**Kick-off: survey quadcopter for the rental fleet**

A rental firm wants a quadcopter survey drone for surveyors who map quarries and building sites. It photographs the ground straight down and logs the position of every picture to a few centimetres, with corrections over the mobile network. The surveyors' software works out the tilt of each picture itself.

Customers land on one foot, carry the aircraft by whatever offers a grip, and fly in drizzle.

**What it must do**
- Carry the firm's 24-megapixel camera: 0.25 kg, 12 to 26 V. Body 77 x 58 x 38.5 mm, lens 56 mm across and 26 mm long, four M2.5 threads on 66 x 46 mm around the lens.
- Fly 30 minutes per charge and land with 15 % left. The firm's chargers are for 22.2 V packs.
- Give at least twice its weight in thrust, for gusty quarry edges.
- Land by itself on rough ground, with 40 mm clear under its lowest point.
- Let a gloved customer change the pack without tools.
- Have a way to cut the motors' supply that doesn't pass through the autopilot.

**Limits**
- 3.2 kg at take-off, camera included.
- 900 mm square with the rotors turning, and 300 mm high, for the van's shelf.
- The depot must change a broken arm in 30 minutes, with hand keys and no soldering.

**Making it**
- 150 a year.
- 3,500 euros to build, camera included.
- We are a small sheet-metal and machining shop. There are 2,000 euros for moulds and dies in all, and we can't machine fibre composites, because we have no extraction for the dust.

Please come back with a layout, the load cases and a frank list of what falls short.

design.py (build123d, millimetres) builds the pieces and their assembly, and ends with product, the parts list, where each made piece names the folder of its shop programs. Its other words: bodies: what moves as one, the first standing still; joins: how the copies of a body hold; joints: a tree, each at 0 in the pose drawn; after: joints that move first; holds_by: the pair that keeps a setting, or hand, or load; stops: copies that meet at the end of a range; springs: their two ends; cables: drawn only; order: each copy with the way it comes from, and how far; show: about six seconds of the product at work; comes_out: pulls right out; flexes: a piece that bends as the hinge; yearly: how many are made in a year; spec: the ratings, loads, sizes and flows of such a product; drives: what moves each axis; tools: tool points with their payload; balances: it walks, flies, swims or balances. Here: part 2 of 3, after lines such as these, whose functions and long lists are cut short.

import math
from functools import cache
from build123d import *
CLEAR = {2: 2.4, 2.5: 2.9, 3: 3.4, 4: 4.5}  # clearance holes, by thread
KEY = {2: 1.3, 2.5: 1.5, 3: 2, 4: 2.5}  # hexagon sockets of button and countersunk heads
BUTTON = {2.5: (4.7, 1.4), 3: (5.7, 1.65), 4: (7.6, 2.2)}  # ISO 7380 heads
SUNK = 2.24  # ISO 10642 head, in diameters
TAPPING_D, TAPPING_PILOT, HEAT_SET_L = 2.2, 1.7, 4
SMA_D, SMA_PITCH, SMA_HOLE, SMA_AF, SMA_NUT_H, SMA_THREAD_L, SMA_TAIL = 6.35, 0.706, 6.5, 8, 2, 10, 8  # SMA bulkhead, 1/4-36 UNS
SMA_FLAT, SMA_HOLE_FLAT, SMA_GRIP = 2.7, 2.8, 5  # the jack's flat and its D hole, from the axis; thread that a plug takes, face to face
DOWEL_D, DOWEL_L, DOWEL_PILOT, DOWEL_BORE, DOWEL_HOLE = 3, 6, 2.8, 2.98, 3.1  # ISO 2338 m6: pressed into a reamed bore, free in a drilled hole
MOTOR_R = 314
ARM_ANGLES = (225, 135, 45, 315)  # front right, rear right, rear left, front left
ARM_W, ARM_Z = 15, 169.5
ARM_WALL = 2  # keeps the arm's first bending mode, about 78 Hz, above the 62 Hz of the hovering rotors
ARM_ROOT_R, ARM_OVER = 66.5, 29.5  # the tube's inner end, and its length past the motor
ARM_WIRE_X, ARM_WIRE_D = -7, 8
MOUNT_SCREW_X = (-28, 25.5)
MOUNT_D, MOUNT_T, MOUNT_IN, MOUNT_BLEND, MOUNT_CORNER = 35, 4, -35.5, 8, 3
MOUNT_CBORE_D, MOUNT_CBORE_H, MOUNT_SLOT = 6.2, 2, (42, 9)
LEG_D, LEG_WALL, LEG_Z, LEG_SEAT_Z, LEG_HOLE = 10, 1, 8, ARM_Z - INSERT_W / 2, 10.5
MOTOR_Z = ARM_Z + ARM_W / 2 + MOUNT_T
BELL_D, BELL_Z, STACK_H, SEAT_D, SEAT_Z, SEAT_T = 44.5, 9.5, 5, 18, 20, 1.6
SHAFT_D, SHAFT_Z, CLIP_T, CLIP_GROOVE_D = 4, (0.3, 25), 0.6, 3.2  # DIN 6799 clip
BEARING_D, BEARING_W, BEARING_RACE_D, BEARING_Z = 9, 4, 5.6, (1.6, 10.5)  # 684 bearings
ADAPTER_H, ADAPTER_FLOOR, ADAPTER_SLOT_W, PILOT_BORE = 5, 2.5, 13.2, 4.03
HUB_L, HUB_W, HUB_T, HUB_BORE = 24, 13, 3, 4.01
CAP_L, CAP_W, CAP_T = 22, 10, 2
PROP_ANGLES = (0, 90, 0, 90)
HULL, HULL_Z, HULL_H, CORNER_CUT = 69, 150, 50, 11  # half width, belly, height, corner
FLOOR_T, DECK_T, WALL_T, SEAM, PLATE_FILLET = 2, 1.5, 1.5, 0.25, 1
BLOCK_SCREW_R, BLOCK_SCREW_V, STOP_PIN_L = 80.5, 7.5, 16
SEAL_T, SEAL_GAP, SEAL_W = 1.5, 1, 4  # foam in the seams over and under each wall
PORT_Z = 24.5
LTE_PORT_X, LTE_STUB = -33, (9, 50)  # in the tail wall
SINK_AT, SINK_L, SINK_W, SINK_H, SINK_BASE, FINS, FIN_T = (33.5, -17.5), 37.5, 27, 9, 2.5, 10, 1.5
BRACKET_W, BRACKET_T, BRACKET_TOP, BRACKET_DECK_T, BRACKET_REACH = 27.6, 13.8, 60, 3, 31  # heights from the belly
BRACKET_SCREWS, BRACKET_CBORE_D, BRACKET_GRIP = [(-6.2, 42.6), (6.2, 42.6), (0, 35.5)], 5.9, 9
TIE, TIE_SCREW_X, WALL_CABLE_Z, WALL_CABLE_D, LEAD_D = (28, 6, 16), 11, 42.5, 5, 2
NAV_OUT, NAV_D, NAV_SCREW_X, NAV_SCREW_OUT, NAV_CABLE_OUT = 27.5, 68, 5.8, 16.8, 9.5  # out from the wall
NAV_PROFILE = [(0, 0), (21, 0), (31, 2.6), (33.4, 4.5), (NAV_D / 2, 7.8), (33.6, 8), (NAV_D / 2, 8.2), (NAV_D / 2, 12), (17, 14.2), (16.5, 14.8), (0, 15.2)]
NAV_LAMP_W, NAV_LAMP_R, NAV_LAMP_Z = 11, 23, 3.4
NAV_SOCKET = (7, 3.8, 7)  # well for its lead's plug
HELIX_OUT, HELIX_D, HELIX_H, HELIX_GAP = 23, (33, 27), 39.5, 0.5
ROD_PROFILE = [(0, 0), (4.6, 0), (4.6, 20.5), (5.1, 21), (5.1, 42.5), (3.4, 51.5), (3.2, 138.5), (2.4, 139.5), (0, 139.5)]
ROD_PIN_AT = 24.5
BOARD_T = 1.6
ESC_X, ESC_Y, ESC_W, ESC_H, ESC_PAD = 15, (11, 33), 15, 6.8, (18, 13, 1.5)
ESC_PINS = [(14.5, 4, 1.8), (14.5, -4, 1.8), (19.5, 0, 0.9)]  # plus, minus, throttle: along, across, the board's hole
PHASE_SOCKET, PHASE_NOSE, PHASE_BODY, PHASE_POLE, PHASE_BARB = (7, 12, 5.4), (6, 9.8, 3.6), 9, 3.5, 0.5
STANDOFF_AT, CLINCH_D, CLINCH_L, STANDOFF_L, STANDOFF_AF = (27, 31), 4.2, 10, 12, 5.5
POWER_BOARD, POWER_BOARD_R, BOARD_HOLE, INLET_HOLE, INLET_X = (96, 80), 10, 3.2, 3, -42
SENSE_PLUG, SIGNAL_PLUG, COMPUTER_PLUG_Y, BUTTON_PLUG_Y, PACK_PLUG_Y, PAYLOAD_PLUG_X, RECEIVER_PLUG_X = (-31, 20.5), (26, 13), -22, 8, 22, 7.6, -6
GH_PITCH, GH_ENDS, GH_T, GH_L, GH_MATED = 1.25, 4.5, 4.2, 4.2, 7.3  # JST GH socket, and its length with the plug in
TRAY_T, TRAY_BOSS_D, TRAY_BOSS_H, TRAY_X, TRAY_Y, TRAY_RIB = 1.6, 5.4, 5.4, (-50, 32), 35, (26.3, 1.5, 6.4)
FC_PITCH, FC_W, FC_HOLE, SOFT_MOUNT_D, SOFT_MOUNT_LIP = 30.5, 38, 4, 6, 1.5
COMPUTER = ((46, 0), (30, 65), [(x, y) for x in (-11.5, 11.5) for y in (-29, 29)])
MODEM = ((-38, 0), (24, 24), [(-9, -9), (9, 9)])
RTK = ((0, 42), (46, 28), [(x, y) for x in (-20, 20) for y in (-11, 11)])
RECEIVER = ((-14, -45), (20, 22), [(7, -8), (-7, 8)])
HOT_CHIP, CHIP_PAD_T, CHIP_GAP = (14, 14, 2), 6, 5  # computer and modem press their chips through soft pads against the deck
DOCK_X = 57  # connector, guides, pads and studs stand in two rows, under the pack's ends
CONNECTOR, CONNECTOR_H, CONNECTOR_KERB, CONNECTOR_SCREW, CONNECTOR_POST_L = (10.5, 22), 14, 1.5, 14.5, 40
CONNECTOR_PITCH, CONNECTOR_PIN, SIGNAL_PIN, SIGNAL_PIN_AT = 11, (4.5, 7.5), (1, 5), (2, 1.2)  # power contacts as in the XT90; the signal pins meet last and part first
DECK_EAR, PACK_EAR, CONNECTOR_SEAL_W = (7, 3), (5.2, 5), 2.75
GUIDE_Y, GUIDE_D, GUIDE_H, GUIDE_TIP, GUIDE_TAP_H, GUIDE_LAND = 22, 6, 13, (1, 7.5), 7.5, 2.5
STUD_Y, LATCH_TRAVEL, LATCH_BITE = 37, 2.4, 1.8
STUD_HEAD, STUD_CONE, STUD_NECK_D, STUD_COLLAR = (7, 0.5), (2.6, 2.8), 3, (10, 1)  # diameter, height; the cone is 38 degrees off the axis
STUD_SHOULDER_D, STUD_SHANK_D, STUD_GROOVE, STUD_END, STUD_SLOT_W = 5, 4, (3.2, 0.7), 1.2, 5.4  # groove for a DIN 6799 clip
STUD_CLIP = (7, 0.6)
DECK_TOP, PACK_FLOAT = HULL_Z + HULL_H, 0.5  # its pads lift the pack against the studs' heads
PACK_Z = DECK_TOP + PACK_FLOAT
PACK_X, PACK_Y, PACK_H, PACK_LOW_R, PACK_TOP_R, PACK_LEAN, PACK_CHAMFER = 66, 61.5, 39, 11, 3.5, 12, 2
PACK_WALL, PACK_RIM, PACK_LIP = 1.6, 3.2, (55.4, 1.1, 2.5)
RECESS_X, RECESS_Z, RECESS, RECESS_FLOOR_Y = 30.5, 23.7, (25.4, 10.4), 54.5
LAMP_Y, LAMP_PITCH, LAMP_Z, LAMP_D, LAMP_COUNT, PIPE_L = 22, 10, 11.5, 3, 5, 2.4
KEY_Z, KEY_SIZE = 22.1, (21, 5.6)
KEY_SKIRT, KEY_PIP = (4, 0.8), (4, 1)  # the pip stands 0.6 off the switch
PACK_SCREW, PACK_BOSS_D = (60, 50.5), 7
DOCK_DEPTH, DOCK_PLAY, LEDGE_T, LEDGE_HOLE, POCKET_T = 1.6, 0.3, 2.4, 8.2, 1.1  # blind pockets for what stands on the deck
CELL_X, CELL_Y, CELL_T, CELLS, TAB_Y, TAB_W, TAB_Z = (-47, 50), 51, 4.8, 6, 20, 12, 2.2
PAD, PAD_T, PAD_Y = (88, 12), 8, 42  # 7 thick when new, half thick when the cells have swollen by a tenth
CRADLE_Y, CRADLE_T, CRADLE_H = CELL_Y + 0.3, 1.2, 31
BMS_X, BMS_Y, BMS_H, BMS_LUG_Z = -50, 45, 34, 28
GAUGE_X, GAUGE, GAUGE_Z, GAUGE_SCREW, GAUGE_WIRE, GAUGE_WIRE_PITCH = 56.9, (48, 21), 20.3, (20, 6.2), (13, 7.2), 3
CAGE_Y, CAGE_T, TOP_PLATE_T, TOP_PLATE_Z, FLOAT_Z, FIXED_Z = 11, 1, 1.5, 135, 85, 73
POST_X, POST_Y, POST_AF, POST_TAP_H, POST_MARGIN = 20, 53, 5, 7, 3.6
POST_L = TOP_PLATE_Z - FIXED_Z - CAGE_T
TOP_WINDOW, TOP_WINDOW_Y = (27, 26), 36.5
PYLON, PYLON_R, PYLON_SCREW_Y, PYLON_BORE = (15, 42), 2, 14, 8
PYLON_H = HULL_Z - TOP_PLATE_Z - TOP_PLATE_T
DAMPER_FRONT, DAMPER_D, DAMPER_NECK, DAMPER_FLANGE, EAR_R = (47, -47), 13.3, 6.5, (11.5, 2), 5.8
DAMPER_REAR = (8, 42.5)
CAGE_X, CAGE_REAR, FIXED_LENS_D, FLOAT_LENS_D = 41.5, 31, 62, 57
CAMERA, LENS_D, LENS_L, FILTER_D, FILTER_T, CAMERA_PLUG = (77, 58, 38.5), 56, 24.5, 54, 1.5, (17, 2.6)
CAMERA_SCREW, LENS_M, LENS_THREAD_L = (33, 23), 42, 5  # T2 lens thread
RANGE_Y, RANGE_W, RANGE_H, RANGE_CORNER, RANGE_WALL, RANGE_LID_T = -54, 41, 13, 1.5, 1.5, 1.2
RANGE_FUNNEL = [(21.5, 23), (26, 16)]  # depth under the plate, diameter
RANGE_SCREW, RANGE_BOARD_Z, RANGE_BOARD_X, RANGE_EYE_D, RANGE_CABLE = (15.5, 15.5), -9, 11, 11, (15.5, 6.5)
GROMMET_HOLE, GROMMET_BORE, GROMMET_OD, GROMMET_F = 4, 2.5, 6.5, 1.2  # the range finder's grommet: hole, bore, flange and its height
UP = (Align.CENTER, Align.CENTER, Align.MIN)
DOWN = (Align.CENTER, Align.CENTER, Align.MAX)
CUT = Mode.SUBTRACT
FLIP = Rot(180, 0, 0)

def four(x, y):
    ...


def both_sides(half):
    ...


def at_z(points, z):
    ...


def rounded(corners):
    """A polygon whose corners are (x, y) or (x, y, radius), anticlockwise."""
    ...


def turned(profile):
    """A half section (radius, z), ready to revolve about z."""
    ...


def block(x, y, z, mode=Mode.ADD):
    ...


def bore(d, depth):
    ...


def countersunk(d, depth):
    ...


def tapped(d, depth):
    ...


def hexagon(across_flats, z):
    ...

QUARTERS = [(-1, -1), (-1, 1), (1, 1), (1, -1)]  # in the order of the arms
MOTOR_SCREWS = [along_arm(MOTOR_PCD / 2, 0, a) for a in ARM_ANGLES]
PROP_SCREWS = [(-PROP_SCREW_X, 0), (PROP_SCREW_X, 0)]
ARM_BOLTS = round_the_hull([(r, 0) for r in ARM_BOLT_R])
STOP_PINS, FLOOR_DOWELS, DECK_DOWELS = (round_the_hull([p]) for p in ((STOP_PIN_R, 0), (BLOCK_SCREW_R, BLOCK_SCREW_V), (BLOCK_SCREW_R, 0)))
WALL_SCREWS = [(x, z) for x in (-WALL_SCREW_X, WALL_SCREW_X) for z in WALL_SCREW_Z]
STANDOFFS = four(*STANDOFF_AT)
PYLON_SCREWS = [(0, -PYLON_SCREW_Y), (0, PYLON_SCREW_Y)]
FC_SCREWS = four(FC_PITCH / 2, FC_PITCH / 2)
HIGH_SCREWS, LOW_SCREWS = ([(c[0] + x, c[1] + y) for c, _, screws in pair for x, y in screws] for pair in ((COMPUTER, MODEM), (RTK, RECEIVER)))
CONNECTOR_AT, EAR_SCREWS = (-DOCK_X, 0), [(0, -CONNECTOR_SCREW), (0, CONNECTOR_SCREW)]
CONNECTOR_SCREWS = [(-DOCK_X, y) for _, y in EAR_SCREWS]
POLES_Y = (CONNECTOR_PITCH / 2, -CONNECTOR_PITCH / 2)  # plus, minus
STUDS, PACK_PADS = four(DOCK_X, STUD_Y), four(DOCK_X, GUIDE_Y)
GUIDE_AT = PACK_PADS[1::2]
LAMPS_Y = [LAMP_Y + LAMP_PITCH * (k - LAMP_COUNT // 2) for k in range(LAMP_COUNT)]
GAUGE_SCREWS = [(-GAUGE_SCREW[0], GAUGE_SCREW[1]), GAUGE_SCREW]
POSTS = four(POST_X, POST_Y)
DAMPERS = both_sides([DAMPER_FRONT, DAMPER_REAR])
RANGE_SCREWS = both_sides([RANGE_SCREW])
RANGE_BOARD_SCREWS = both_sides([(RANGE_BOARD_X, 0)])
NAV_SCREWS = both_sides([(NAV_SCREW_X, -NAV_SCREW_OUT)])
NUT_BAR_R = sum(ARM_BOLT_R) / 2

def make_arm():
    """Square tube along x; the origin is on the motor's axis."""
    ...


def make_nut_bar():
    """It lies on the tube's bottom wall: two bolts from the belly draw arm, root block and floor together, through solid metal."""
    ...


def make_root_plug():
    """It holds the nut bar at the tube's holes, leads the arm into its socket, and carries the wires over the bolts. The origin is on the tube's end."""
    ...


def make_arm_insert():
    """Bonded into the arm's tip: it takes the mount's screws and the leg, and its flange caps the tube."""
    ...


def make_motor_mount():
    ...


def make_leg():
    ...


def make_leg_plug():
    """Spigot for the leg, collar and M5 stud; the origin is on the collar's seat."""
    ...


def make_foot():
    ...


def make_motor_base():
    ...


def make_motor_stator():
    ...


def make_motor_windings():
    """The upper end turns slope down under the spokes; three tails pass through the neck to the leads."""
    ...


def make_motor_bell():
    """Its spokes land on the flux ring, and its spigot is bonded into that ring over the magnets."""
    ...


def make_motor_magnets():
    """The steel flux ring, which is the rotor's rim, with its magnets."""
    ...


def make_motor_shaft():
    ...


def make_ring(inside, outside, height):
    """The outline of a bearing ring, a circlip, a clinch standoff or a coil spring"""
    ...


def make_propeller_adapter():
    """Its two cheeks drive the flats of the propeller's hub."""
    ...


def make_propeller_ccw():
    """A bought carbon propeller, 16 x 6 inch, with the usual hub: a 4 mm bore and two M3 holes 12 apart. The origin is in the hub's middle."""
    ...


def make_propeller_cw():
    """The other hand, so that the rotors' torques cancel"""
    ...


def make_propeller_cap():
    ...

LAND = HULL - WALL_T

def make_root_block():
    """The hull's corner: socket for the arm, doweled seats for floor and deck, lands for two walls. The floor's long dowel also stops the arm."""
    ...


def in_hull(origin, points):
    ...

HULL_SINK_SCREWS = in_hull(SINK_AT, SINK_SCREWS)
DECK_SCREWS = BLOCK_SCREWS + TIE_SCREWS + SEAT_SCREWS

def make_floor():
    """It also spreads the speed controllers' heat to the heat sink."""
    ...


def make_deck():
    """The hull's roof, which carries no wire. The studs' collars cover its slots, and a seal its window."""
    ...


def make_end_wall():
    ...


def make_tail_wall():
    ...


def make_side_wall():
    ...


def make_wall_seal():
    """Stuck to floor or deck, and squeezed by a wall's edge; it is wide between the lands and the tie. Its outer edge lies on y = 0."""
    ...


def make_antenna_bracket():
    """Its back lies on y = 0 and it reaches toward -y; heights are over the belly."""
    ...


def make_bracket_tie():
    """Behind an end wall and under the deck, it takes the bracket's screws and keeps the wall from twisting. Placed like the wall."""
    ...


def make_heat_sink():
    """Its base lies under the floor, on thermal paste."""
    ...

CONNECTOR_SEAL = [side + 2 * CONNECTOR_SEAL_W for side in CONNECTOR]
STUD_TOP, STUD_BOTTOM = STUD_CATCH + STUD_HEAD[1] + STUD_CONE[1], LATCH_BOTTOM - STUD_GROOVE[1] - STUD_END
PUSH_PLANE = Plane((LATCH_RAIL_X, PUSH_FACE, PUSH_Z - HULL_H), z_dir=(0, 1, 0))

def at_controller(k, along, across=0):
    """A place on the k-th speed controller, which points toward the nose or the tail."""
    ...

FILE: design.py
@cache
def make_power_board():
    with BuildPart() as board:
        with BuildSketch():
            RectangleRounded(*POWER_BOARD, POWER_BOARD_R)
            with Locations(*STANDOFFS):
                Circle(BOARD_HOLE / 2, mode=CUT)
            with Locations(*[(INLET_X, y) for y in POLES_Y]):
                Circle(INLET_HOLE / 2, mode=CUT)
            for along, across, hole in ESC_PINS:
                with Locations(*[at_controller(k, along, across) for k in range(4)]):
                    Circle(hole / 2, mode=CUT)
        extrude(amount=BOARD_T)
    return board.part


POWER_Z = HULL_Z + CLINCH_L
TRAY_Z = POWER_Z + BOARD_T + STANDOFF_L
MODULE_Z, HIGH_Z = TRAY_Z + TRAY_T + TRAY_BOSS_H, DECK_TOP - DECK_T - CHIP_GAP - HOT_CHIP[2] - BOARD_T


@cache
def make_avionics_tray():
    """Two ribs carry the thrust of the thermal pads to the standoffs."""
    rib_y, rib_t, rib_h = TRAY_RIB
    reach = max(x for x, _ in HIGH_SCREWS) + TRAY_BOSS_D / 2 + 0.3
    with BuildPart() as tray:
        with BuildSketch():
            with Locations((sum(TRAY_X) / 2, 0)):
                RectangleRounded(TRAY_X[1] - TRAY_X[0], 2 * TRAY_Y, 4)
            for side in (-1, 1):
                with Locations((reach / 2, side * (rib_y - rib_t + TRAY_Y - 2) / 2)):
                    RectangleRounded(reach, TRAY_Y - 2 - rib_y + rib_t, 2)
            for centre, (length, width), _ in (RTK, RECEIVER):
                with Locations(centre):
                    RectangleRounded(length + 1, width + 1, 3)
            for centre, size in (((0, 0), (22, 44)), (RTK[0], (32, 18)), ((MODEM[0][0] + 4, -9), (16, 26)), (SIGNAL_PLUG, (8, 19)), (in_hull(SENSE_PLUG, [(-3, -1)])[0], (20, 10))):
                with Locations(centre):
                    RectangleRounded(*size, 2, mode=CUT)
            with Locations(*STANDOFFS):
                Circle(CLEAR[3] / 2, mode=CUT)
        extrude(amount=TRAY_T)
        for side in (-1, 1):
            block((TRAY_X[0], reach - 1), (side * (rib_y - rib_t / 2), side * (rib_y + rib_t / 2)), (TRAY_T, TRAY_T + rib_h))
        for screws, d, top in ((LOW_SCREWS, TRAY_BOSS_D, MODULE_Z), (HIGH_SCREWS, TRAY_BOSS_D, HIGH_Z), (FC_SCREWS, SOFT_MOUNT_D, MODULE_Z - SOFT_MOUNT_LIP)):
            with Locations(*screws):
                Cylinder(d / 2, top - TRAY_Z, align=UP)
                Hole(TAPPING_PILOT / 2)
    return tray.part


def upright(ways, x, y, turn=0, under=False):
    """A top-entry socket: its number of ways and its place."""
    return ways, Pos(x, y, 0 if under else BOARD_T) * Rot(180 * under, 0, turn)


def level(ways, x, y, turn=0, under=False):
    """A side-entry socket with its mouth at x, y, facing -y before it is turned."""
    return ways, Pos(x, y, -GH_T / 2 if under else BOARD_T + GH_T / 2) * Rot(0, 0, turn) * Rot(90, 0, 0) * Pos(0, 0, -GH_L)


def module(size, screws, hole, chips, sockets):
    """A bought board with its chips (x, y, length, width, height) and its keyed, latching sockets, each with its plug in."""
    with BuildPart() as unit:
        with BuildSketch():
            RectangleRounded(*size, 2)
            with Locations(*screws):
                Circle(hole / 2, mode=CUT)
        extrude(amount=BOARD_T)
        for x, y, length, width, height in chips:
            with Locations((x, y, BOARD_T)):
                Box(length, width, height, align=UP)
        for ways, place in sockets.values():
            width = GH_PITCH * (ways - 1) + GH_ENDS
            with Locations(place):
                Box(width, GH_T, GH_L, align=UP)
                Box(width - 2, GH_T - 1.2, GH_MATED, align=UP)
    return unit.part


FC_EDGE, COAX_SOCKET = (FC_W - GH_T) / 2, (3, 3, 2.5)  # U.FL, with its plug on
FC_SOCKETS = {"signal": upright(10, FC_EDGE, 0, 90), "sense": upright(6, -FC_EDGE, 5.5, 90), "receiver": upright(4, -FC_EDGE, -6, 90),
              "rtk": upright(6, 0, FC_EDGE), "computer": upright(6, 5.5, -FC_EDGE), "navigation": level(4, -5.5, -FC_W / 2)}
COMPUTER_SOCKETS = {"power": upright(4, 8, -14, under=True), "link": level(6, -COMPUTER[1][0] / 2, -19, -90, True), "usb": level(4, -COMPUTER[1][0] / 2, -7, -90, True)}
MODEM_SOCKETS, MODEM_COAX = {"usb": level(4, 0, -MODEM[1][1] / 2, under=True)}, (-8, 9.5)
RTK_SOCKETS, RTK_COAX = {"link": upright(6, 0, (GH_T - RTK[1][1]) / 2)}, (14, 0)
RECEIVER_SOCKETS, RECEIVER_COAX = {"link": upright(4, 3, (RECEIVER[1][1] - GH_T) / 2), "supply": upright(3, -2, (GH_T - RECEIVER[1][1]) / 2)}, (-7, -3)


@cache
def make_flight_controller():
    return module((FC_W, FC_W), FC_SCREWS, FC_HOLE, [(0, 0, 14, 14, 1.4), (0, 10, 5, 4, 1), (-10, -8, 4, 4, 1)], FC_SOCKETS)


@cache
def make_soft_mount():
    """A grommet in the flight controller's hole; the origin is on the board's underside."""
    inner, neck, lip, top = CLEAR[2] / 2, FC_HOLE / 2, SOFT_MOUNT_D / 2, BOARD_T + SOFT_MOUNT_LIP
    with BuildPart() as grommet:
        revolve(turned([(inner, -SOFT_MOUNT_LIP), (lip, -SOFT_MOUNT_LIP, 0.4), (lip, 0), (neck, 0), (neck, BOARD_T), (lip, BOARD_T), (lip, top, 0.4), (inner, top)]), Axis.Z)
    return grommet.part


@cache
def make_companion_computer():
    return module(*COMPUTER[1:], 2.75, [(0, 0, *HOT_CHIP), (0, 16, 12, 12, 1.2), (0, -22, 11, 12, 1.4)], COMPUTER_SOCKETS)


@cache
def make_rtk_receiver():
    return module(*RTK[1:], 2.4, [(-2, 1, 22, 16, 2.4), (*RTK_COAX, *COAX_SOCKET)], RTK_SOCKETS)


@cache
def make_modem():
    return module(*MODEM[1:], 2.4, [(0, 0, *HOT_CHIP), (*MODEM_COAX, *COAX_SOCKET)], MODEM_SOCKETS)


@cache
def make_control_receiver():
    return module(*RECEIVER[1:], 2.4, [(2, -0.5, 9, 9, 1.8), (*RECEIVER_COAX, *COAX_SOCKET)], RECEIVER_SOCKETS)


@cache
def make_thermal_pad(length, width, thickness):
    with BuildPart() as pad:
        Box(length, width, thickness, align=UP)
    return pad.part


PHASE_MOUTH = ESC_Y[1] + PHASE_SOCKET[0]


def phase_nose(play):
    """Two cut corners key the motor's plug."""
    with BuildSketch(Plane.YZ) as nose:
        Rectangle(PHASE_NOSE[1] + play, PHASE_NOSE[2] + play)
        chamfer(nose.vertices().group_by(Axis.Y)[-1], 1)
    return nose.sketch


@cache
def make_speed_controller():
    """Along x, under the power board, to which its three pins are soldered; the origin is on the board's underside."""
    middle, half, mouth = -ESC_H / 2, PHASE_SOCKET[1] / 2, phase_nose(0.2)
    with BuildPart() as esc:
        block(ESC_Y, (-ESC_W / 2, ESC_W / 2), (-ESC_H, 0))
        block((ESC_Y[1], PHASE_MOUTH), (-half, half), (middle - PHASE_SOCKET[2] / 2, middle + PHASE_SOCKET[2] / 2))
        extrude(Pos(PHASE_MOUTH, 0, middle) * mouth, -PHASE_NOSE[0] - 0.2, mode=CUT)
        for side in (-1, 1):
            block((PHASE_MOUTH - 5.2, PHASE_MOUTH - 2.9), (side * (half - PHASE_BARB - 0.05), side * half), (middle - 1.6, middle + 1.6), CUT)
        for along, across, hole in ESC_PINS:
            with Locations((along, across)):
                Cylinder((hole - 0.2) / 2, BOARD_T + 1, align=UP)
    return esc.part


@cache
def make_motor_plug():
    """Its two arms hook into the socket's sides; the origin is in the socket's mouth."""
    half, nose = PHASE_SOCKET[1] / 2, phase_nose(0)
    with BuildPart() as plug:
        Box(PHASE_BODY, *PHASE_SOCKET[1:], align=(Align.MIN, Align.CENTER, Align.CENTER))
        extrude(nose, -PHASE_NOSE[0])
        with BuildSketch():
            add(rounded([(8, half), (8, half + 1.2), (-5, half + 1.2), (-5, half + 0.4), (-3.4, half - PHASE_BARB), (-3, half - PHASE_BARB), (-3, half + 0.2), (6, half + 0.2), (6, half)]))
            mirror(about=Plane.XZ)
        extrude(amount=1.5, both=True)
    return plug.part


def connector_half(body_z, ear_z, ear, hole):
    with BuildPart() as half:
        with BuildSketch(Plane.XY.offset(body_z[0])):
            RectangleRounded(*CONNECTOR, 2)
        extrude(amount=body_z[1] - body_z[0])
        with BuildSketch(Plane.XY.offset(ear_z)):
            SlotCenterToCenter(2 * CONNECTOR_SCREW, ear[0], rotation=90)
            with Locations(*EAR_SCREWS):
                Circle(hole / 2, mode=CUT)
        extrude(amount=ear[1])
    return half.part


DECK_EAR_Z = FLOOR_T + CONNECTOR_POST_L - HULL_H
CONTACTS = [([(0, y) for y in POLES_Y], CONNECTOR_PIN), (four(*SIGNAL_PIN_AT), SIGNAL_PIN)]


@cache
def make_deck_connector():
    """The dead half, with the pins. It stands on two posts and reaches up through the deck, on whose top its origin lies."""
    body = connector_half((-CONNECTOR_H, CONNECTOR_KERB), DECK_EAR_Z, DECK_EAR, CLEAR[3])
    with BuildPart() as plug:
        add(body)
        for points, (d, length) in CONTACTS:
            with Locations(*at_z(points, CONNECTOR_KERB)):
                Cylinder(d / 2, length, align=UP)
        chamfer(plug.edges().group_by(Axis.Z)[-1], 0.6)
    return plug.part


@cache
def make_pack_connector():
    """The origin is level with the pack's underside."""
    body = connector_half((DOCK_DEPTH, DOCK_DEPTH + CONNECTOR_H), PACK_RIM, PACK_EAR, 2)
    with BuildPart() as socket:
        add(body)
        for points, (d, length) in CONTACTS:
            with Locations(*[Pos(x, y, DOCK_DEPTH) * FLIP for x, y in points]):
                bore(d + 0.05, length + 1)
    return socket.part


def nav_body():
    with BuildPart() as disc:
        revolve(turned(NAV_PROFILE), Axis.Z)
    return disc.part


@cache
def make_nav_lamp():
    disc = nav_body()
    with BuildPart() as lamp:
        add(disc)
        block((NAV_LAMP_R, NAV_D), (-NAV_LAMP_W / 2, NAV_LAMP_W / 2), (NAV_LAMP_Z, NAV_D), Mode.INTERSECT)
    return lamp.part


NAV_FOOT_SCREWS = [(x, y + NAV_OUT) for x, y in NAV_SCREWS]


@cache
def make_nav_antenna():
    disc = nav_body()
    with BuildPart() as antenna:
        add(disc)
        for side in (-1, 1):
            block((side * NAV_LAMP_R, side * NAV_D), (-NAV_LAMP_W / 2, NAV_LAMP_W / 2), (NAV_LAMP_Z, NAV_D), CUT)
        with Locations(*[Pos(x, y) * FLIP for x, y in NAV_FOOT_SCREWS]):
            bore(2.5, 6)
        with Locations((0, NAV_OUT - NAV_CABLE_OUT)):
            Box(*NAV_SOCKET, align=UP, mode=CUT)
    return antenna.part


HELIX_SOCKET = SMA_THREAD_L - BRACKET_DECK_T - HELIX_GAP


@cache
def make_helical_antenna():
    """Like the other antennas, it tightens on the end of its jack."""
    with BuildPart() as antenna:
        revolve(turned([(0, 0), (HELIX_D[0] / 2, 0, 1), (HELIX_D[1] / 2, HELIX_H, 0.8), (0, HELIX_H)]), Axis.Z)
        with Locations(FLIP):
            bore(SMA_AF + 2, SMA_NUT_H)
            bore(SMA_D, HELIX_SOCKET)
    return antenna.part


@cache
def make_rod_antenna():
    with BuildPart() as antenna:
        revolve(turned(ROD_PROFILE), Axis.Z)
        with Locations(FLIP):
            bore(SMA_D, SMA_GRIP)
        with Locations(*[Plane((side * 5.1, 0, ROD_PIN_AT), z_dir=(side, 0, 0)) for side in (-1, 1)]):
            bore(2.4, 1)
    return antenna.part


@cache
def make_stub_antenna():
    d, length = LTE_STUB
    with BuildPart() as antenna:
        revolve(turned([(0, 0), (d / 2, 0, 0.5), (d / 2 - 1, length, 2), (0, length)]), Axis.Z)
        with Locations(FLIP):
            bore(SMA_D, SMA_GRIP)
    return antenna.part


@cache
def make_antenna_jack():
    """The origin is on the shoulder that bears inside the wall."""
    with BuildPart() as jack:
        Cylinder(SMA_D / 2, SMA_THREAD_L, align=UP)
        block((SMA_FLAT, SMA_D), (-SMA_D, SMA_D), (0, SMA_THREAD_L), CUT)
        extrude(hexagon(SMA_AF, 0), -SMA_NUT_H)
        Cylinder(1.75, SMA_TAIL, align=DOWN)
    return jack.part


@cache
def make_arming_button():
    """The origin is under its bezel, on the wall's outer face."""
    with BuildPart() as button:
        revolve(turned([(0, -13), (2.4, -13), (2.4, -7), (SMA_D / 2, -7), (SMA_D / 2, 0), (3.7, 0), (3.7, 0.4), (2.6, 0.4), (2.6, 0.1), (0, 0.1)]), Axis.Z)
        block((SMA_FLAT, SMA_D), (-SMA_D, SMA_D), (-7, 0), CUT)
    return button.part


# ---------------------------------------------------------------- pack (origin: the middle of its underside)
def pack_section(inset=0):
    """Across the pack: sides that lean in over a large lower radius."""
    lean = math.radians(PACK_LEAN)
    foot = PACK_Y - PACK_LOW_R + (PACK_LOW_R - inset) / math.tan((math.pi / 2 - lean) / 2)
    top = foot - (PACK_H - 2 * inset) * math.tan(lean)
    return rounded(both_sides([(foot, inset, PACK_LOW_R - inset), (top, PACK_H - inset, PACK_TOP_R - inset)]))


@cache
def pack_solid(inset=0):
    with BuildPart() as solid:
        extrude(Plane.YZ * pack_section(inset), PACK_X - inset, both=True)
        chamfer(solid.edges().group_by(Axis.X)[0] + solid.edges().group_by(Axis.X)[-1], PACK_CHAMFER - inset * 0.6)
    return solid.part


PACK_IN_X = PACK_X - PACK_WALL
RECESSES = both_sides([(RECESS_X, RECESS_Z)])
LEDGE_Y = STUD_HEAD[0] / 2 - LATCH_BITE - LEDGE_HOLE / 2  # from a latched stud to the middle of its hole


@cache
def make_pack_cover():
    """Its four finger recesses are blind grips, by which the aircraft may be carried."""
    skin, room = pack_solid(), pack_solid(PACK_WALL)
    with BuildPart() as cover:
        add(skin)
        add(room, mode=CUT)
        for side in (-1, 1):
            with BuildSketch(Plane.XZ.offset(side * (RECESS_FLOOR_Y - CRADLE_T))):
                with Locations(*RECESSES):
                    SlotOverall(RECESS[0] + 2 * PACK_WALL, RECESS[1] + 2 * PACK_WALL)
            extrude(amount=side * (PACK_Y - RECESS_FLOOR_Y))
        with Locations(*four(*PACK_SCREW)):
            Cylinder(PACK_BOSS_D / 2, PACK_H, align=UP)
        with Locations(*four((PACK_SCREW[0] + PACK_X) / 2, PACK_SCREW[1])):
            Box(PACK_X - PACK_SCREW[0], PACK_BOSS_D - 2, PACK_H, align=UP)
        add(skin, mode=Mode.INTERSECT)
        split(bisect_by=Plane.XY.offset(PACK_RIM), keep=Keep.TOP)
        for side in (-1, 1):
            with BuildSketch(Plane.XZ.offset(side * RECESS_FLOOR_Y)):
                with Locations(*RECESSES):
                    SlotOverall(*RECESS)
            extrude(amount=side * PACK_LOW_R, mode=CUT)
        with BuildSketch(Plane.YZ.offset(PACK_X)):
            with Locations((LAMP_Y, KEY_Z)):
                RectangleRounded(KEY_SIZE[0] + 2 * SEAM, KEY_SIZE[1] + 2 * SEAM, 1 + SEAM)
            with Locations(*[(y, LAMP_Z) for y in LAMPS_Y]):
                Circle(LAMP_D / 2 + 0.05)
        extrude(amount=-PACK_WALL, mode=CUT)
        with Locations(*[Pos(x, y, PACK_RIM) * FLIP for x, y in four(*PACK_SCREW)]):
            bore(3, HEAT_SET_L + 1.5)  # for M2 heat-set inserts
    return cover.part


@cache
def make_pack_tray():
    """It stands on its flat underside. Studs and guides enter blind pockets, and a lip stands up inside the cover's seam."""
    skin, outer, back = pack_solid(), CRADLE_Y + CRADLE_T, CELL_X[1] + SEAM
    slot, (lip_y, lip_t, lip_h) = (BMS_X - BOARD_T - 0.15, BMS_X + 0.15), PACK_LIP
    ledge, roof, relief = DOCK_DEPTH + LEDGE_T, STUD_TOP + DOCK_PLAY, GUIDE_D + 1.4
    with BuildPart() as tray:
        add(skin)
        split(bisect_by=Plane.XY.offset(PACK_RIM), keep=Keep.BOTTOM)
        block((CELL_X[0] - SEAM, back), (-CRADLE_Y, CRADLE_Y), (PACK_WALL, PACK_RIM), CUT)
        block((back, back + CRADLE_T), (-outer, outer), (PACK_RIM, CRADLE_H))
        for side in (-1, 1):
            block((slot[0] - CRADLE_T, back), (side * CRADLE_Y, side * outer), (PACK_RIM, CRADLE_H))
            block((slot[0] - CRADLE_T, CELL_X[0] - SEAM), (side * (BMS_Y - 2), side * (BMS_Y + 1.4)), (PACK_RIM, CRADLE_H))
            block((CELL_X[0] - SEAM - CRADLE_T, CELL_X[0] - SEAM), (side * BMS_Y, side * outer), (PACK_RIM, CRADLE_H))
            block((-PACK_IN_X + 2, PACK_IN_X - 2), (side * (lip_y - lip_t), side * lip_y), (PACK_RIM, PACK_RIM + lip_h))
            block((side * (PACK_IN_X - SEAM - lip_t), side * (PACK_IN_X - SEAM)), (-BMS_Y - 1.5, BMS_Y + 1.5), (PACK_RIM, PACK_RIM + lip_h))
        with BuildSketch(Plane.XY.offset(PACK_RIM)):
            with Locations(*in_hull((0, LEDGE_Y / 2), STUDS)):
                SlotCenterToCenter(-LEDGE_Y, LEDGE_HOLE + 2 * POCKET_T, rotation=90)
        extrude(amount=roof + POCKET_T - PACK_RIM)
        with Locations(*at_z(GUIDE_AT, PACK_RIM)):
            Cylinder(relief / 2 + POCKET_T, GUIDE_H + DOCK_PLAY + POCKET_T - PACK_RIM, align=UP)
        block(slot, (-BMS_Y - 0.2, BMS_Y + 0.2), (PACK_RIM, CRADLE_H), CUT)
        with Locations(*[Plane((GAUGE_X, LAMP_Y + y, GAUGE_Z + z), z_dir=(1, 0, 0)) for y, z in GAUGE_SCREWS]):
            Cylinder(TRAY_BOSS_D / 2, GAUGE_X - back, align=DOWN)
            bore(TAPPING_PILOT, GAUGE_X - back - CRADLE_T)
        block((back, GAUGE_X), (LAMP_Y - 1.5, LAMP_Y + 1.5), (PACK_RIM, KEY_Z))  # backs the gauge board behind its key
        with BuildSketch():
            with Locations(*both_sides([(DOCK_X, 0)])):
                RectangleRounded(STUD_COLLAR[0] + 2 * DOCK_PLAY, 2 * (STUD_Y + LATCH_TRAVEL + DOCK_PLAY) + STUD_COLLAR[0], 3)
            with Locations((-DOCK_X - 1, 0)):
                Rectangle(CONNECTOR_SEAL[0] + 2 + 2 * SEAM, CONNECTOR_SEAL[1] + 2 * SEAM)
        extrude(amount=DOCK_DEPTH, mode=CUT)
        with BuildSketch(Plane.XY.offset(ledge)):
            with Locations(*in_hull((0, LEDGE_Y / 2), STUDS)):
                SlotCenterToCenter(-LEDGE_Y, LEDGE_HOLE, rotation=90)
        extrude(amount=roof - ledge, mode=CUT)
        for points, d in ((in_hull((0, LEDGE_Y), STUDS), LEDGE_HOLE), (GUIDE_AT, GUIDE_D + 0.4)):
            with Locations(*[Pos(x, y, DOCK_DEPTH) * FLIP for x, y in points]):
                bore(d, GUIDE_LAND)
                Cone(d / 2, d / 2 + 0.6, 0.6, align=DOWN, mode=CUT)
        with Locations(*at_z(GUIDE_AT, GUIDE_H + DOCK_PLAY)):  # above its short land the bore is wider, so a tilted pack doesn't jam
            bore(relief, GUIDE_H + DOCK_PLAY - DOCK_DEPTH - GUIDE_LAND)
        with BuildSketch():
            with Locations(CONNECTOR_AT):
                RectangleRounded(CONNECTOR[0] + 2 * SEAM, CONNECTOR[1] + 2 * SEAM, 2)
        extrude(amount=PACK_RIM, mode=CUT)
        with Locations(*[Pos(x, y, z) * FLIP for x, y, z in at_z(four(*PACK_SCREW), 0) + at_z(CONNECTOR_SCREWS, DOCK_DEPTH)]):
            countersunk(2, PACK_RIM)
    return tray.part


@cache
def make_cell():
    with BuildPart() as cell:
        block(CELL_X, (-CELL_Y, CELL_Y), (0, CELL_T))
        fillet(cell.edges().filter_by(Axis.X), 1.2)
        for y in (-TAB_Y, TAB_Y):
            block((BMS_X, CELL_X[0]), (y - TAB_W / 2, y + TAB_W / 2), (TAB_Z, TAB_Z + 0.4))
            block((BMS_X, BMS_X + 0.4), (y - TAB_W / 2, y + TAB_W / 2), (TAB_Z, TAB_Z + 2.5))
    return cell.part


@cache
def make_cell_pad():
    """Two strips hold the stack down near the cover's stiff edges; the middle is left free to swell."""
    with BuildPart() as pad:
        with BuildSketch():
            RectangleRounded(*PAD, 3)
        extrude(amount=PAD_T)
    return pad.part


@cache
def make_management_board():
    face = BMS_X - BOARD_T
    with BuildPart() as board:
        block((face, BMS_X), (-BMS_Y, BMS_Y), (PACK_RIM, BMS_H))
        for y in (-36, -28, -20, 14):
            block((face - 1.2, face), (y - 3, y + 3), (20, 27))
        block((face - 1.2, face), (24, 36), (18, 30))
        for y in POLES_Y:
            block((-DOCK_X - 2.5, face), (y - 2.6, y + 2.6), (BMS_LUG_Z, BMS_LUG_Z + 1.5))
    return board.part


@cache
def make_gauge_board():
    with BuildPart() as board:
        with BuildSketch():
            RectangleRounded(*GAUGE, 1)
            with Locations(*GAUGE_SCREWS):
                Circle(CLEAR[2] / 2, mode=CUT)
        extrude(amount=BOARD_T)
    return board.part


@cache
def make_gauge_key():
    """A rubber key on a thin skirt, whose outer millimetre is glued behind the wall; its pip works the switch. The origin is on the wall's outer face."""
    with BuildPart() as key:
        with BuildSketch(Plane.XY.offset(0.6)):
            RectangleRounded(*KEY_SIZE, 1)
        extrude(amount=-PACK_WALL - 0.6)
        with BuildSketch(Plane.XY.offset(-PACK_WALL)):
            RectangleRounded(KEY_SIZE[0] + 2 * KEY_SKIRT[0], KEY_SIZE[1] + 2 * KEY_SKIRT[0], 1 + KEY_SKIRT[0])
        extrude(amount=-KEY_SKIRT[1])
        with Locations((0, 0, -PACK_WALL)):
            Cylinder(KEY_PIP[0] / 2, KEY_PIP[1], align=DOWN)
    return key.part


@cache
def make_light_pipe():
    """It ends short of every part of the gauge board, so that the cover lifts off."""
    with BuildPart() as pipe:
        revolve(turned([(0, -PIPE_L), (LAMP_D / 2, -PIPE_L), (LAMP_D / 2, 0), (1.75, 0), (1.75, 1.7, 1.4), (0, 1.7)]), Axis.Z)
    return pipe.part


# ---------------------------------------------------------------- camera cage (origins on the lens axis)
TAB_X, TAB_END = POST_X + POST_MARGIN, POST_Y + POST_MARGIN
EAR_FRONT, EAR_SIDE = (DAMPER_FRONT[0] - 2.9, DAMPER_FRONT[1] - 5), (DAMPER_FRONT[0] + 4.6, DAMPER_FRONT[1] + 3.5)
CAGE_RANGE_SCREWS = in_hull((0, RANGE_Y), RANGE_SCREWS)


@cache
def make_pylon():
    with BuildPart() as pylon:
        with BuildSketch():
            RectangleRounded(*PYLON, PYLON_R)
            Circle(PYLON_BORE / 2, mode=CUT)
        extrude(amount=PYLON_H)
        with Locations(*at_z(PYLON_SCREWS, PYLON_H)):
            bore(3, PYLON_H)
    return pylon.part

@cache
def make_cage_top():
    with BuildPart() as plate:
        with BuildSketch():
            RectangleRounded(2 * TAB_X, 2 * TAB_END, 2)
            with Locations((0, -TOP_WINDOW_Y), (0, TOP_WINDOW_Y)):
                RectangleRounded(*TOP_WINDOW, 4, mode=CUT)
            Circle(PYLON_BORE / 2 + 1, mode=CUT)
            with Locations(*PYLON_SCREWS):
                Circle(CLEAR[3] / 2, mode=CUT)
            with Locations(*POSTS):
                Circle(CLEAR[2.5] / 2, mode=CUT)
        extrude(amount=TOP_PLATE_T)
    return plate.part


@cache
def make_fixed_plate():
    front = DAMPER_FRONT[1] + 1
    with BuildPart() as plate:
        with BuildSketch():
            add(rounded(both_sides([(TAB_X, -TAB_END, 2), (TAB_X, front, 6), (DAMPER_FRONT[0] - 8, front, 5), EAR_FRONT, EAR_SIDE, (CAGE_X, DAMPER_FRONT[1] + 17, 10),
                                    (CAGE_X, CAGE_REAR, 1), (TAB_X, CAGE_REAR + 4, 6), (TAB_X, TAB_END, 2)])))
            with Locations(*both_sides([DAMPER_FRONT])):
                Circle(EAR_R)
            Circle(FIXED_LENS_D / 2, mode=CUT)
            with Locations(*four(*CAMERA_SCREW)):  # the camera's screws come out through these
                Circle(BUTTON[2.5][0] / 2 + 0.5, mode=CUT)
            with Locations(*DAMPERS):
                Circle(DAMPER_NECK / 2, mode=CUT)
            with Locations(*POSTS, *CAGE_RANGE_SCREWS):
                Circle(CLEAR[2.5] / 2, mode=CUT)
            with Locations((RANGE_CABLE[0], RANGE_Y + RANGE_CABLE[1])):
                Circle(GROMMET_HOLE / 2, mode=CUT)
        extrude(amount=CAGE_T)
    return plate.part


@cache
def make_floating_plate():
    front, tail_x, tail_y = -FLOAT_LENS_D / 2 - 5, DAMPER_REAR[0] + EAR_R, DAMPER_REAR[1] + EAR_R
    with BuildPart() as plate:
        with BuildSketch():
            add(rounded(both_sides([(TAB_X, front, 10), EAR_FRONT, EAR_SIDE, (CAGE_X, DAMPER_FRONT[1] + 17, 10), (CAGE_X, CAGE_REAR, 1), (tail_x, CAGE_REAR + 3, 5), (tail_x, tail_y, EAR_R)])))
            with Locations(*both_sides([DAMPER_FRONT])):
                Circle(EAR_R)
            Circle(FLOAT_LENS_D / 2, mode=CUT)
            with Locations(*DAMPERS):
                Circle(DAMPER_NECK / 2, mode=CUT)
            with Locations(*four(*CAMERA_SCREW)):
                Circle(CLEAR[2.5] / 2, mode=CUT)
        extrude(amount=CAGE_T)
    return plate.part


@cache
def make_cage_post():
    with BuildPart() as post:
        extrude(hexagon(POST_AF, 0), POST_L)
        with Locations((0, 0, POST_L), FLIP):
            tapped(2.5, POST_TAP_H)
    return post.part


@cache
def make_damper():
    """A hollow ball between two flanges, with a tail to pull it in by. The origin is under the fixed plate."""
    neck, flange, lip, top = DAMPER_NECK / 2, DAMPER_FLANGE[0] / 2, DAMPER_FLANGE[1], FLOAT_Z - FIXED_Z + CAGE_T
    with BuildPart() as damper:
        with Locations((0, 0, top / 2)):
            Sphere(DAMPER_D / 2)
            Box(DAMPER_D, DAMPER_D, top - 2 * CAGE_T, mode=Mode.INTERSECT)
        revolve(turned([(0, -lip), (flange, -lip, 0.5), (flange, 0), (neck, 0), (neck, top), (flange, top), (flange, top + lip, 0.5), (1.9, top + lip), (1.1, top + 6),
                        (1.9, top + 8, 1), (1, top + 9.8), (2, top + 12, 1.5), (1, top + 14, 0.8), (0, top + 14)]), Axis.Z)
        with Locations((0, 0, top / 2)):
            Sphere(DAMPER_D / 2 - 1.8, mode=CUT)
            bore(DAMPER_NECK - 3, top)
    return damper.part


@cache
def make_camera():
    """The origin is on its front face, which lies on the floating plate."""
    with BuildPart() as camera:
        Box(*CAMERA, align=UP)
        fillet(camera.edges().filter_by(Axis.Z), 0.8)
        with Locations((0, 0, CAMERA[2])):
            Cylinder(CAMERA_PLUG[0] / 2, CAMERA_PLUG[1], align=UP)
        with Locations(*[Pos(x, y) * FLIP for x, y in four(*CAMERA_SCREW)]):
            bore(2.5, 6)
        with Locations(FLIP):
            bore(LENS_M, LENS_THREAD_L + 2)
    return camera.part


@cache
def make_lens():
    r = LENS_D / 2
    with BuildPart() as lens:
        revolve(turned([(0, -LENS_L), (r - 0.6, -LENS_L), (r, -LENS_L + 0.6), (r, -16), (r - 0.5, -15.6), (r, -15.2), (r, -7), (r - 0.5, -6.6), (r, -6.2), (r, 0), (0, 0)]), Axis.Z)
        Cylinder(LENS_M / 2, LENS_THREAD_L, align=UP)
    return lens.part


@cache
def make_lens_filter():
    with BuildPart() as glass:
        Cylinder(FILTER_D / 2, FILTER_T, align=DOWN)
    return glass.part


def range_solid(inset, top):
    with BuildPart() as solid:
        with BuildSketch(Plane.XY.offset(top)):
            RectangleRounded(RANGE_W - 2 * inset, RANGE_W - 2 * inset, RANGE_CORNER)
        extrude(amount=-RANGE_H - top + inset / 2)
        rim = solid.faces().sort_by(Axis.Z)[0]
        with BuildSketch(Plane.XY.offset(-RANGE_FUNNEL[0][0] + inset), mode=Mode.PRIVATE) as throat:
            Circle(RANGE_FUNNEL[0][1] / 2 - inset * 0.6, mode=Mode.ADD)
        loft([rim, throat.sketch.face()], ruled=True)
        with Locations((0, 0, -RANGE_FUNNEL[0][0] + inset)):
            Cone(RANGE_FUNNEL[1][1] / 2 - inset * 0.6, RANGE_FUNNEL[0][1] / 2 - inset * 0.6, RANGE_FUNNEL[1][0] - RANGE_FUNNEL[0][0], align=DOWN)
    return solid.part


RANGE_RELIEFS = both_sides([(POST_X, -POST_Y - RANGE_Y)])


@cache
def make_range_housing():
    """The origin is in the middle of its top, which lies under the fixed plate."""
    skin, room = range_solid(0, 0), range_solid(RANGE_WALL, 0)
    with BuildPart() as housing:
        add(skin)
        add(room, mode=CUT)
        with Locations(*at_z(four(*RANGE_SCREW), -RANGE_LID_T)):
            Cylinder(3.7, RANGE_H, align=DOWN)
        with Locations(*at_z(RANGE_BOARD_SCREWS, RANGE_BOARD_Z)):
            Cylinder(TRAY_BOSS_D / 2, RANGE_H, align=DOWN)
        add(skin, mode=Mode.INTERSECT)
        with Locations(*at_z(RANGE_SCREWS, -RANGE_LID_T)):
            bore(3.5, HEAT_SET_L + 1.5)  # for M2.5 heat-set inserts
        with Locations(*at_z(RANGE_BOARD_SCREWS, RANGE_BOARD_Z)):
            bore(TAPPING_PILOT, 6.5)
        with Locations(*RANGE_RELIEFS):
            bore(BUTTON[2.5][0] + 1, BUTTON[2.5][1] + 0.4)
        with Locations((0, 0, -RANGE_H)):
            bore(RANGE_EYE_D + 0.6, RANGE_H)
    return housing.part


@cache
def make_range_lid():
    side = RANGE_W - 2 * (RANGE_WALL + SEAM)
    with BuildPart() as lid:
        with BuildSketch():
            RectangleRounded(side, side, RANGE_CORNER)
            with Locations(*RANGE_SCREWS):
                Circle(CLEAR[2.5] / 2, mode=CUT)
            with Locations(*RANGE_RELIEFS):
                Circle(BUTTON[2.5][0] / 2 + 0.5, mode=CUT)
            with Locations((side / 2, RANGE_CABLE[1] - 2)):
                RectangleRounded(side - 2 * RANGE_CABLE[0] + GROMMET_OD + 0.5, GROMMET_OD + 4.5, 2, mode=CUT)
        extrude(amount=-RANGE_LID_T)
    return lid.part


@cache
def make_range_finder():
    with BuildPart() as sensor:
        with BuildSketch():
            RectangleRounded(2 * RANGE_CABLE[0] + 3, 2 * RANGE_CABLE[1] + 6, 1)
            with Locations(*RANGE_BOARD_SCREWS):
                Circle(CLEAR[2] / 2, mode=CUT)
        extrude(amount=BOARD_T)
        Cylinder(RANGE_EYE_D / 2, RANGE_FUNNEL[1][0] + RANGE_BOARD_Z - 0.5, align=DOWN)
        with Locations((*RANGE_CABLE, BOARD_T)):
            Box(3, 5, 2.5, align=UP)
    return sensor.part


# ---------------------------------------------------------------- standard parts
@cache
def make_button_screw(d, length):
    head, high = BUTTON[d]
    with BuildPart() as screw:
        with BuildSketch(Plane.XZ):
            with BuildLine():
                Polyline((0.38 * d, high), (0, high), (0, -length), (d / 2 - 0.3, -length), (d / 2, 0.3 - length), (d / 2, 0), (head / 2, 0), (head / 2, 0.25))
                RadiusArc((head / 2, 0.25), (0.38 * d, high), -0.6 * head)
            make_face()
        revolve(axis=Axis.Z)
        extrude(hexagon(KEY[d], high), -0.6 * high, mode=CUT)
    return screw.part


@cache
def make_countersunk_screw(d, length):
    with BuildPart() as screw:
        revolve(turned([(0, -length), (d / 2 - 0.2, -length), (d / 2, 0.2 - length), (d / 2, -(SUNK - 1) * d / 2), (SUNK * d / 2, 0), (0, 0)]), Axis.Z)
        extrude(hexagon(KEY[d], 0), -0.4 * d, mode=CUT)
    return screw.part


@cache
def make_cap_screw(length):
    with BuildPart() as screw:
        revolve(turned([(0, -length), (1.2, -length), (1.5, 0.3 - length), (1.5, 0), (2.75, 0), (2.75, 2.7), (2.5, 3), (0, 3)]), Axis.Z)
        extrude(hexagon(2.5, 3), -1.6, mode=CUT)
    return screw.part


@cache
def make_tapping_screw(length=6.5):
    with BuildPart() as screw:
        revolve(turned([(0, -length), (0.2, -length), (TAPPING_D / 2, 1.8 - length), (TAPPING_D / 2, 0), (2.1, 0), (2.1, 1), (1.4, 1.8), (0, 1.8)]), Axis.Z)
        with Locations((0, 0, 1.8)):
            for turn in (0, 90):
                Box(2, 0.5, 1, rotation=(0, 0, turn), align=DOWN, mode=CUT)
    return screw.part


@cache
def make_nut(d, across_flats, height):
    with BuildPart() as nut:
        extrude(hexagon(across_flats, 0), height)
        Hole(d / 2)
    return nut.part


@cache
def make_stud_standoff():
    with BuildPart() as standoff:
        extrude(hexagon(STANDOFF_AF, 0), STANDOFF_L)
        Cylinder(1.5, 6, align=DOWN)
        with Locations((0, 0, STANDOFF_L)):
            bore(3, 6)
    return standoff.part


@cache
def make_insert(d):
    with BuildPart() as insert:
        Cylinder((d + 1) / 2, HEAT_SET_L, align=DOWN)
        Hole(d / 2)
    return insert.part


@cache
def make_bush(hole, wall, length, flange):
    """A flanged bush that guards cables in a metal hole; the origin is under its flange."""
    r = hole / 2 - 0.05
    with BuildPart() as bush:
        revolve(turned([(r - wall, -length), (r, -length), (r, 0), (r + 0.45, 0), (r + 0.45, flange), (r - wall, flange, 0.6)]), Axis.Z)
    return bush.part


@cache
def make_range_grommet():
    """The origin is on the plate's top."""
    with BuildPart() as grommet:
        with Locations((0, 0, GROMMET_F / 2), (0, 0, -CAGE_T - GROMMET_F / 2)):
            Cylinder(GROMMET_OD / 2, GROMMET_F)
        fillet(grommet.edges(), 0.4 * GROMMET_F)
        Cylinder(GROMMET_HOLE / 2, CAGE_T, align=DOWN)
        Hole(GROMMET_BORE / 2)
        fillet(grommet.edges().filter_by(GeomType.CIRCLE).filter_by(lambda e: abs(e.radius - GROMMET_BORE / 2) < 0.01), 0.2 * GROMMET_F)
    return grommet.part


@cache
def make_pin(length):
    with BuildPart() as pin:
        Cylinder(DOWEL_D / 2, length, align=UP)
        chamfer(pin.edges().filter_by(GeomType.CIRCLE), 0.3)
    return pin.part


@cache
def make_stud_clip():
    """DIN 6799; it is open toward -x."""
    with BuildPart() as clip:
        with BuildSketch():
            Circle(STUD_CLIP[0] / 2)
            Circle(STUD_GROOVE[0] / 2, mode=CUT)
            Rectangle(STUD_CLIP[0], STUD_GROOVE[0] - 0.5, align=(Align.MAX, Align.CENTER), mode=CUT)
        extrude(amount=STUD_CLIP[1])
    return clip.part


# ---------------------------------------------------------------- places
FLOOR_TOP, DECK_Z = HULL_Z + FLOOR_T, DECK_TOP - DECK_T
PHASE_Z = POWER_Z - ESC_H / 2
CAMERA_Z = FLOAT_Z + CAGE_T
HUB_Z = SEAT_Z + ADAPTER_FLOOR + HUB_T / 2
CAP_Z = HUB_Z + HUB_T / 2

HULL_AT, DECK_AT, PACK_AT, CAGE_AT = Pos(0, 0, HULL_Z), Pos(0, 0, DECK_TOP), Pos(0, 0, PACK_Z), Pos(0, CAGE_Y, 0)
ARMS = [Rot(0, 0, a) for a in ARM_ANGLES]
TIPS = [arm * Pos(MOTOR_R, 0, 0) for arm in ARMS]
MOTORS = [tip * Pos(0, 0, MOTOR_Z) for tip in TIPS]
ROTORS = [Pos(m.position) * Rot(0, 0, a) for m, a in zip(MOTORS, PROP_ANGLES)]
ENDS = [Rot(0, 0, 0), Rot(0, 0, 180)]  # nose, tail
SIDES = [Rot(0, 0, -90), Rot(0, 0, 90)]  # right, left
WALLS = [turn * Pos(0, -LAND, HULL_Z) * Rot(90, 0, 0) for turn in ENDS + SIDES]
BRACKETS = [turn * Pos(0, -HULL, HULL_Z) for turn in ENDS]
NAV_AT = BRACKETS[0] * Pos(0, -NAV_OUT, BRACKET_TOP)
HELIX_AT = BRACKETS[1] * Pos(0, -HELIX_OUT, BRACKET_TOP)
ROD_PORT, BUTTON_PORT = (w * Pos(0, PORT_Z, 0) for w in WALLS[2:])
LTE_PORT = WALLS[1] * Pos(-LTE_PORT_X, PORT_Z, 0)
PUSH_AT = DECK_AT * Location(PUSH_PLANE)
ESCS = [Pos(*at_controller(k, 0)) * Rot(0, 0, 90 * QUARTERS[k][1]) for k in range(4)]
FC_AT, RTK_AT, RECEIVER_AT = (Pos(*centre, MODULE_Z) for centre in ((0, 0), RTK[0], RECEIVER[0]))
COMPUTER_AT, MODEM_AT = (Pos(*centre, HIGH_Z) for centre in (COMPUTER[0], MODEM[0]))
PACK_END = PACK_AT * Location(Plane.YZ)
GAUGE_AT = PACK_END * Pos(LAMP_Y, GAUGE_Z, GAUGE_X)
RANGE_AT = CAGE_AT * Pos(0, RANGE_Y, FIXED_Z)


def spots(points, z, turn=Location()):
    return [Pos(x, y, z) * turn for x, y in points]


if __name__ == "__main__":
    assembly = Compound(children=[
        HULL_AT * make_floor(),  # Floor-1
        Pos(0, 0, DECK_Z) * make_deck(),  # Deck-1
        *[HULL_AT * arm * Rot(0, 0, -45) * make_root_block() for arm in ARMS],  # Root block
        *[p * make_pin(STOP_PIN_L) for p in spots(STOP_PINS, HULL_Z)],  # Stop pin
        *[p * make_pin(DOWEL_L) for p in spots(FLOOR_DOWELS, HULL_Z) + spots(DECK_DOWELS, DECK_TOP - DOWEL_L)],  # Dowel
        *[p * make_countersunk_screw(2, 6) for p in spots(DECK_SCREWS, DECK_TOP)],  # Deck screw
        WALLS[0] * make_end_wall(),  # End wall-1
        WALLS[1] * make_tail_wall(),  # Tail wall-1
        *[w * make_side_wall() for w in WALLS[2:]],  # Side wall
        *[w * p * make_countersunk_screw(2, 6) for w in WALLS for p in spots(WALL_SCREWS, WALL_T)],  # Wall screw
        *[turn * Pos(0, -HULL, z) * make_wall_seal() for z in (FLOOR_TOP, DECK_Z - SEAL_T) for turn in ENDS + SIDES],  # Wall seal
        *[tip * Pos(0, 0, ARM_Z) * make_arm() for tip in TIPS],  # Arm
        *[arm * Pos(ARM_ROOT_R, 0, ARM_Z) * make_root_plug() for arm in ARMS],  # Root plug
        *[arm * Pos(NUT_BAR_R, 0, ARM_Z - ARM_W / 2 + ARM_WALL) * make_nut_bar() for arm in ARMS],  # Nut bar
        *[p * make_button_screw(4, 20) for p in spots(ARM_BOLTS, HULL_Z, FLIP)],  # Arm bolt
        *[tip * Pos(0, 0, ARM_Z) * make_arm_insert() for tip in TIPS],  # Arm insert
        *[m * Pos(ARM_WIRE_X, 0, -MOUNT_T) * make_bush(ARM_WIRE_D, 0.5, ARM_WALL, MOUNT_T - SEAM) for m in MOTORS],  # Arm bush
        *[m * Pos(0, 0, -MOUNT_T) * make_motor_mount() for m in MOTORS],  # Motor mount
        *[m * Pos(x, 0, -MOUNT_CBORE_H) * make_button_screw(3, 10) for m in MOTORS for x in MOUNT_SCREW_X],  # Mount screw
        *[m * p * make_button_screw(3, 5) for m in MOTORS for p in spots(MOTOR_SCREWS, MOUNT_CBORE_H - MOUNT_T, FLIP)],  # Motor screw
        *[tip * Pos(0, 0, LEG_SEAT_Z) * make_leg_plug() for tip in TIPS],  # Leg plug
        *[tip * Pos(0, 0, LEG_Z) * make_leg() for tip in TIPS],  # Leg
        *[tip * make_foot() for tip in TIPS],  # Foot
        *[m * make_motor_base() for m in MOTORS],  # Motor base
        *[m * make_motor_stator() for m in MOTORS],  # Motor stator
        *[m * make_motor_windings() for m in MOTORS],  # Motor windings
        *[m * Pos(0, 0, z) * make_ring(BEARING_RACE_D + 0.1, BEARING_D, BEARING_W) for m in MOTORS for z in BEARING_Z],  # Motor bearing outer ring
        *[r * Pos(0, 0, z) * make_ring(SHAFT_D, BEARING_RACE_D, BEARING_W) for r in ROTORS for z in BEARING_Z],  # Motor bearing inner ring
        *[r * make_motor_shaft() for r in ROTORS],  # Motor shaft
        *[r * Pos(0, 0, BEARING_Z[0] - CLIP_T) * make_ring(CLIP_GROOVE_D, BEARING_RACE_D, CLIP_T) for r in ROTORS],  # Motor circlip
        *[r * make_motor_bell() for r in ROTORS],  # Motor bell
        *[r * make_motor_magnets() for r in ROTORS],  # Motor magnet rotor
        *[r * Pos(0, 0, SEAT_Z) * make_propeller_adapter() for r in ROTORS],  # Propeller adapter
        *[r * Pos(0, 0, HUB_Z) * make_propeller_ccw() for r in ROTORS[::2]],  # Propeller CCW
        *[r * Pos(0, 0, HUB_Z) * make_propeller_cw() for r in ROTORS[1::2]],  # Propeller CW
        *[r * Pos(0, 0, CAP_Z) * make_propeller_cap() for r in ROTORS],  # Hub cap
        *[r * p * make_countersunk_screw(3, 12) for r in ROTORS for p in spots(PROP_SCREWS, CAP_Z + CAP_T)],  # Hub screw
        Pos(*SINK_AT, HULL_Z) * make_heat_sink(),  # Heat sink-1
        *[p * make_button_screw(3, 5) for p in spots(HULL_SINK_SCREWS, FLOOR_TOP)],  # Sink screw
        *[p * Pos(sum(ESC_Y) / 2, 0, FLOOR_TOP) * make_thermal_pad(*ESC_PAD) for p in ESCS],  # Controller pad
        *[p * Pos(0, 0, POWER_Z) * make_speed_controller() for p in ESCS],  # Speed controller
        *[p * Pos(PHASE_MOUTH, 0, PHASE_Z) * make_motor_plug() for p in ESCS],  # Phase plug
        *[p * make_ring(3, CLINCH_D, CLINCH_L) for p in spots(STANDOFFS, HULL_Z)],  # Lower standoff
        Pos(0, 0, POWER_Z) * make_power_board(),  # Power board-1
        *[p * make_stud_standoff() for p in spots(STANDOFFS, POWER_Z + BOARD_T)],  # Upper standoff
        Pos(0, 0, TRAY_Z) * make_avionics_tray(),  # Avionics tray-1
        *[p * make_button_screw(3, 6) for p in spots(STANDOFFS, TRAY_Z + TRAY_T)],  # Tray screw
        *[p * make_soft_mount() for p in spots(FC_SCREWS, MODULE_Z)],  # Soft mount
        *[p * make_tapping_screw(9.5) for p in spots(FC_SCREWS, MODULE_Z + BOARD_T + SOFT_MOUNT_LIP)],  # Soft mount screw
        FC_AT * make_flight_controller(),  # Flight controller-1
        COMPUTER_AT * make_companion_computer(),  # Companion computer-1
        RTK_AT * make_rtk_receiver(),  # RTK receiver-1
        MODEM_AT * make_modem(),  # LTE modem-1
        RECEIVER_AT * make_control_receiver(),  # Control receiver-1
        *[p * make_tapping_screw() for p in spots(LOW_SCREWS, MODULE_Z + BOARD_T) + spots(HIGH_SCREWS, HIGH_Z + BOARD_T)],  # Module screw
        *[p * Pos(0, 0, BOARD_T + HOT_CHIP[2]) * make_thermal_pad(*HOT_CHIP[:2], CHIP_PAD_T) for p in (COMPUTER_AT, MODEM_AT)],  # Chip pad
        *[b * make_antenna_bracket() for b in BRACKETS],  # Antenna bracket
        *[w * p * make_cap_screw(16) for w in WALLS[:2] for p in spots(BRACKET_SCREWS, WALL_T + BRACKET_GRIP)],  # Bracket screw
        *[w * make_bracket_tie() for w in WALLS[:2]],  # Bracket tie
        *[w * Pos(0, WALL_CABLE_Z, -TIE[1]) * FLIP * make_bush(WALL_CABLE_D, (WALL_CABLE_D - LEAD_D - 0.1) / 2, TIE[1] + WALL_T, 1) for w in WALLS[:2]],  # Tie bush
        NAV_AT * make_nav_antenna(),  # Navigation antenna-1
        *[NAV_AT * turn * make_nav_lamp() for turn in ENDS],  # Navigation lamp
        *[NAV_AT * p * make_button_screw(2.5, 8) for p in spots(NAV_FOOT_SCREWS, -BRACKET_DECK_T, FLIP)],  # Antenna screw
        *[p * make_antenna_jack() for p in (HELIX_AT * Pos(0, 0, -BRACKET_DECK_T), ROD_PORT, LTE_PORT)],  # Antenna jack
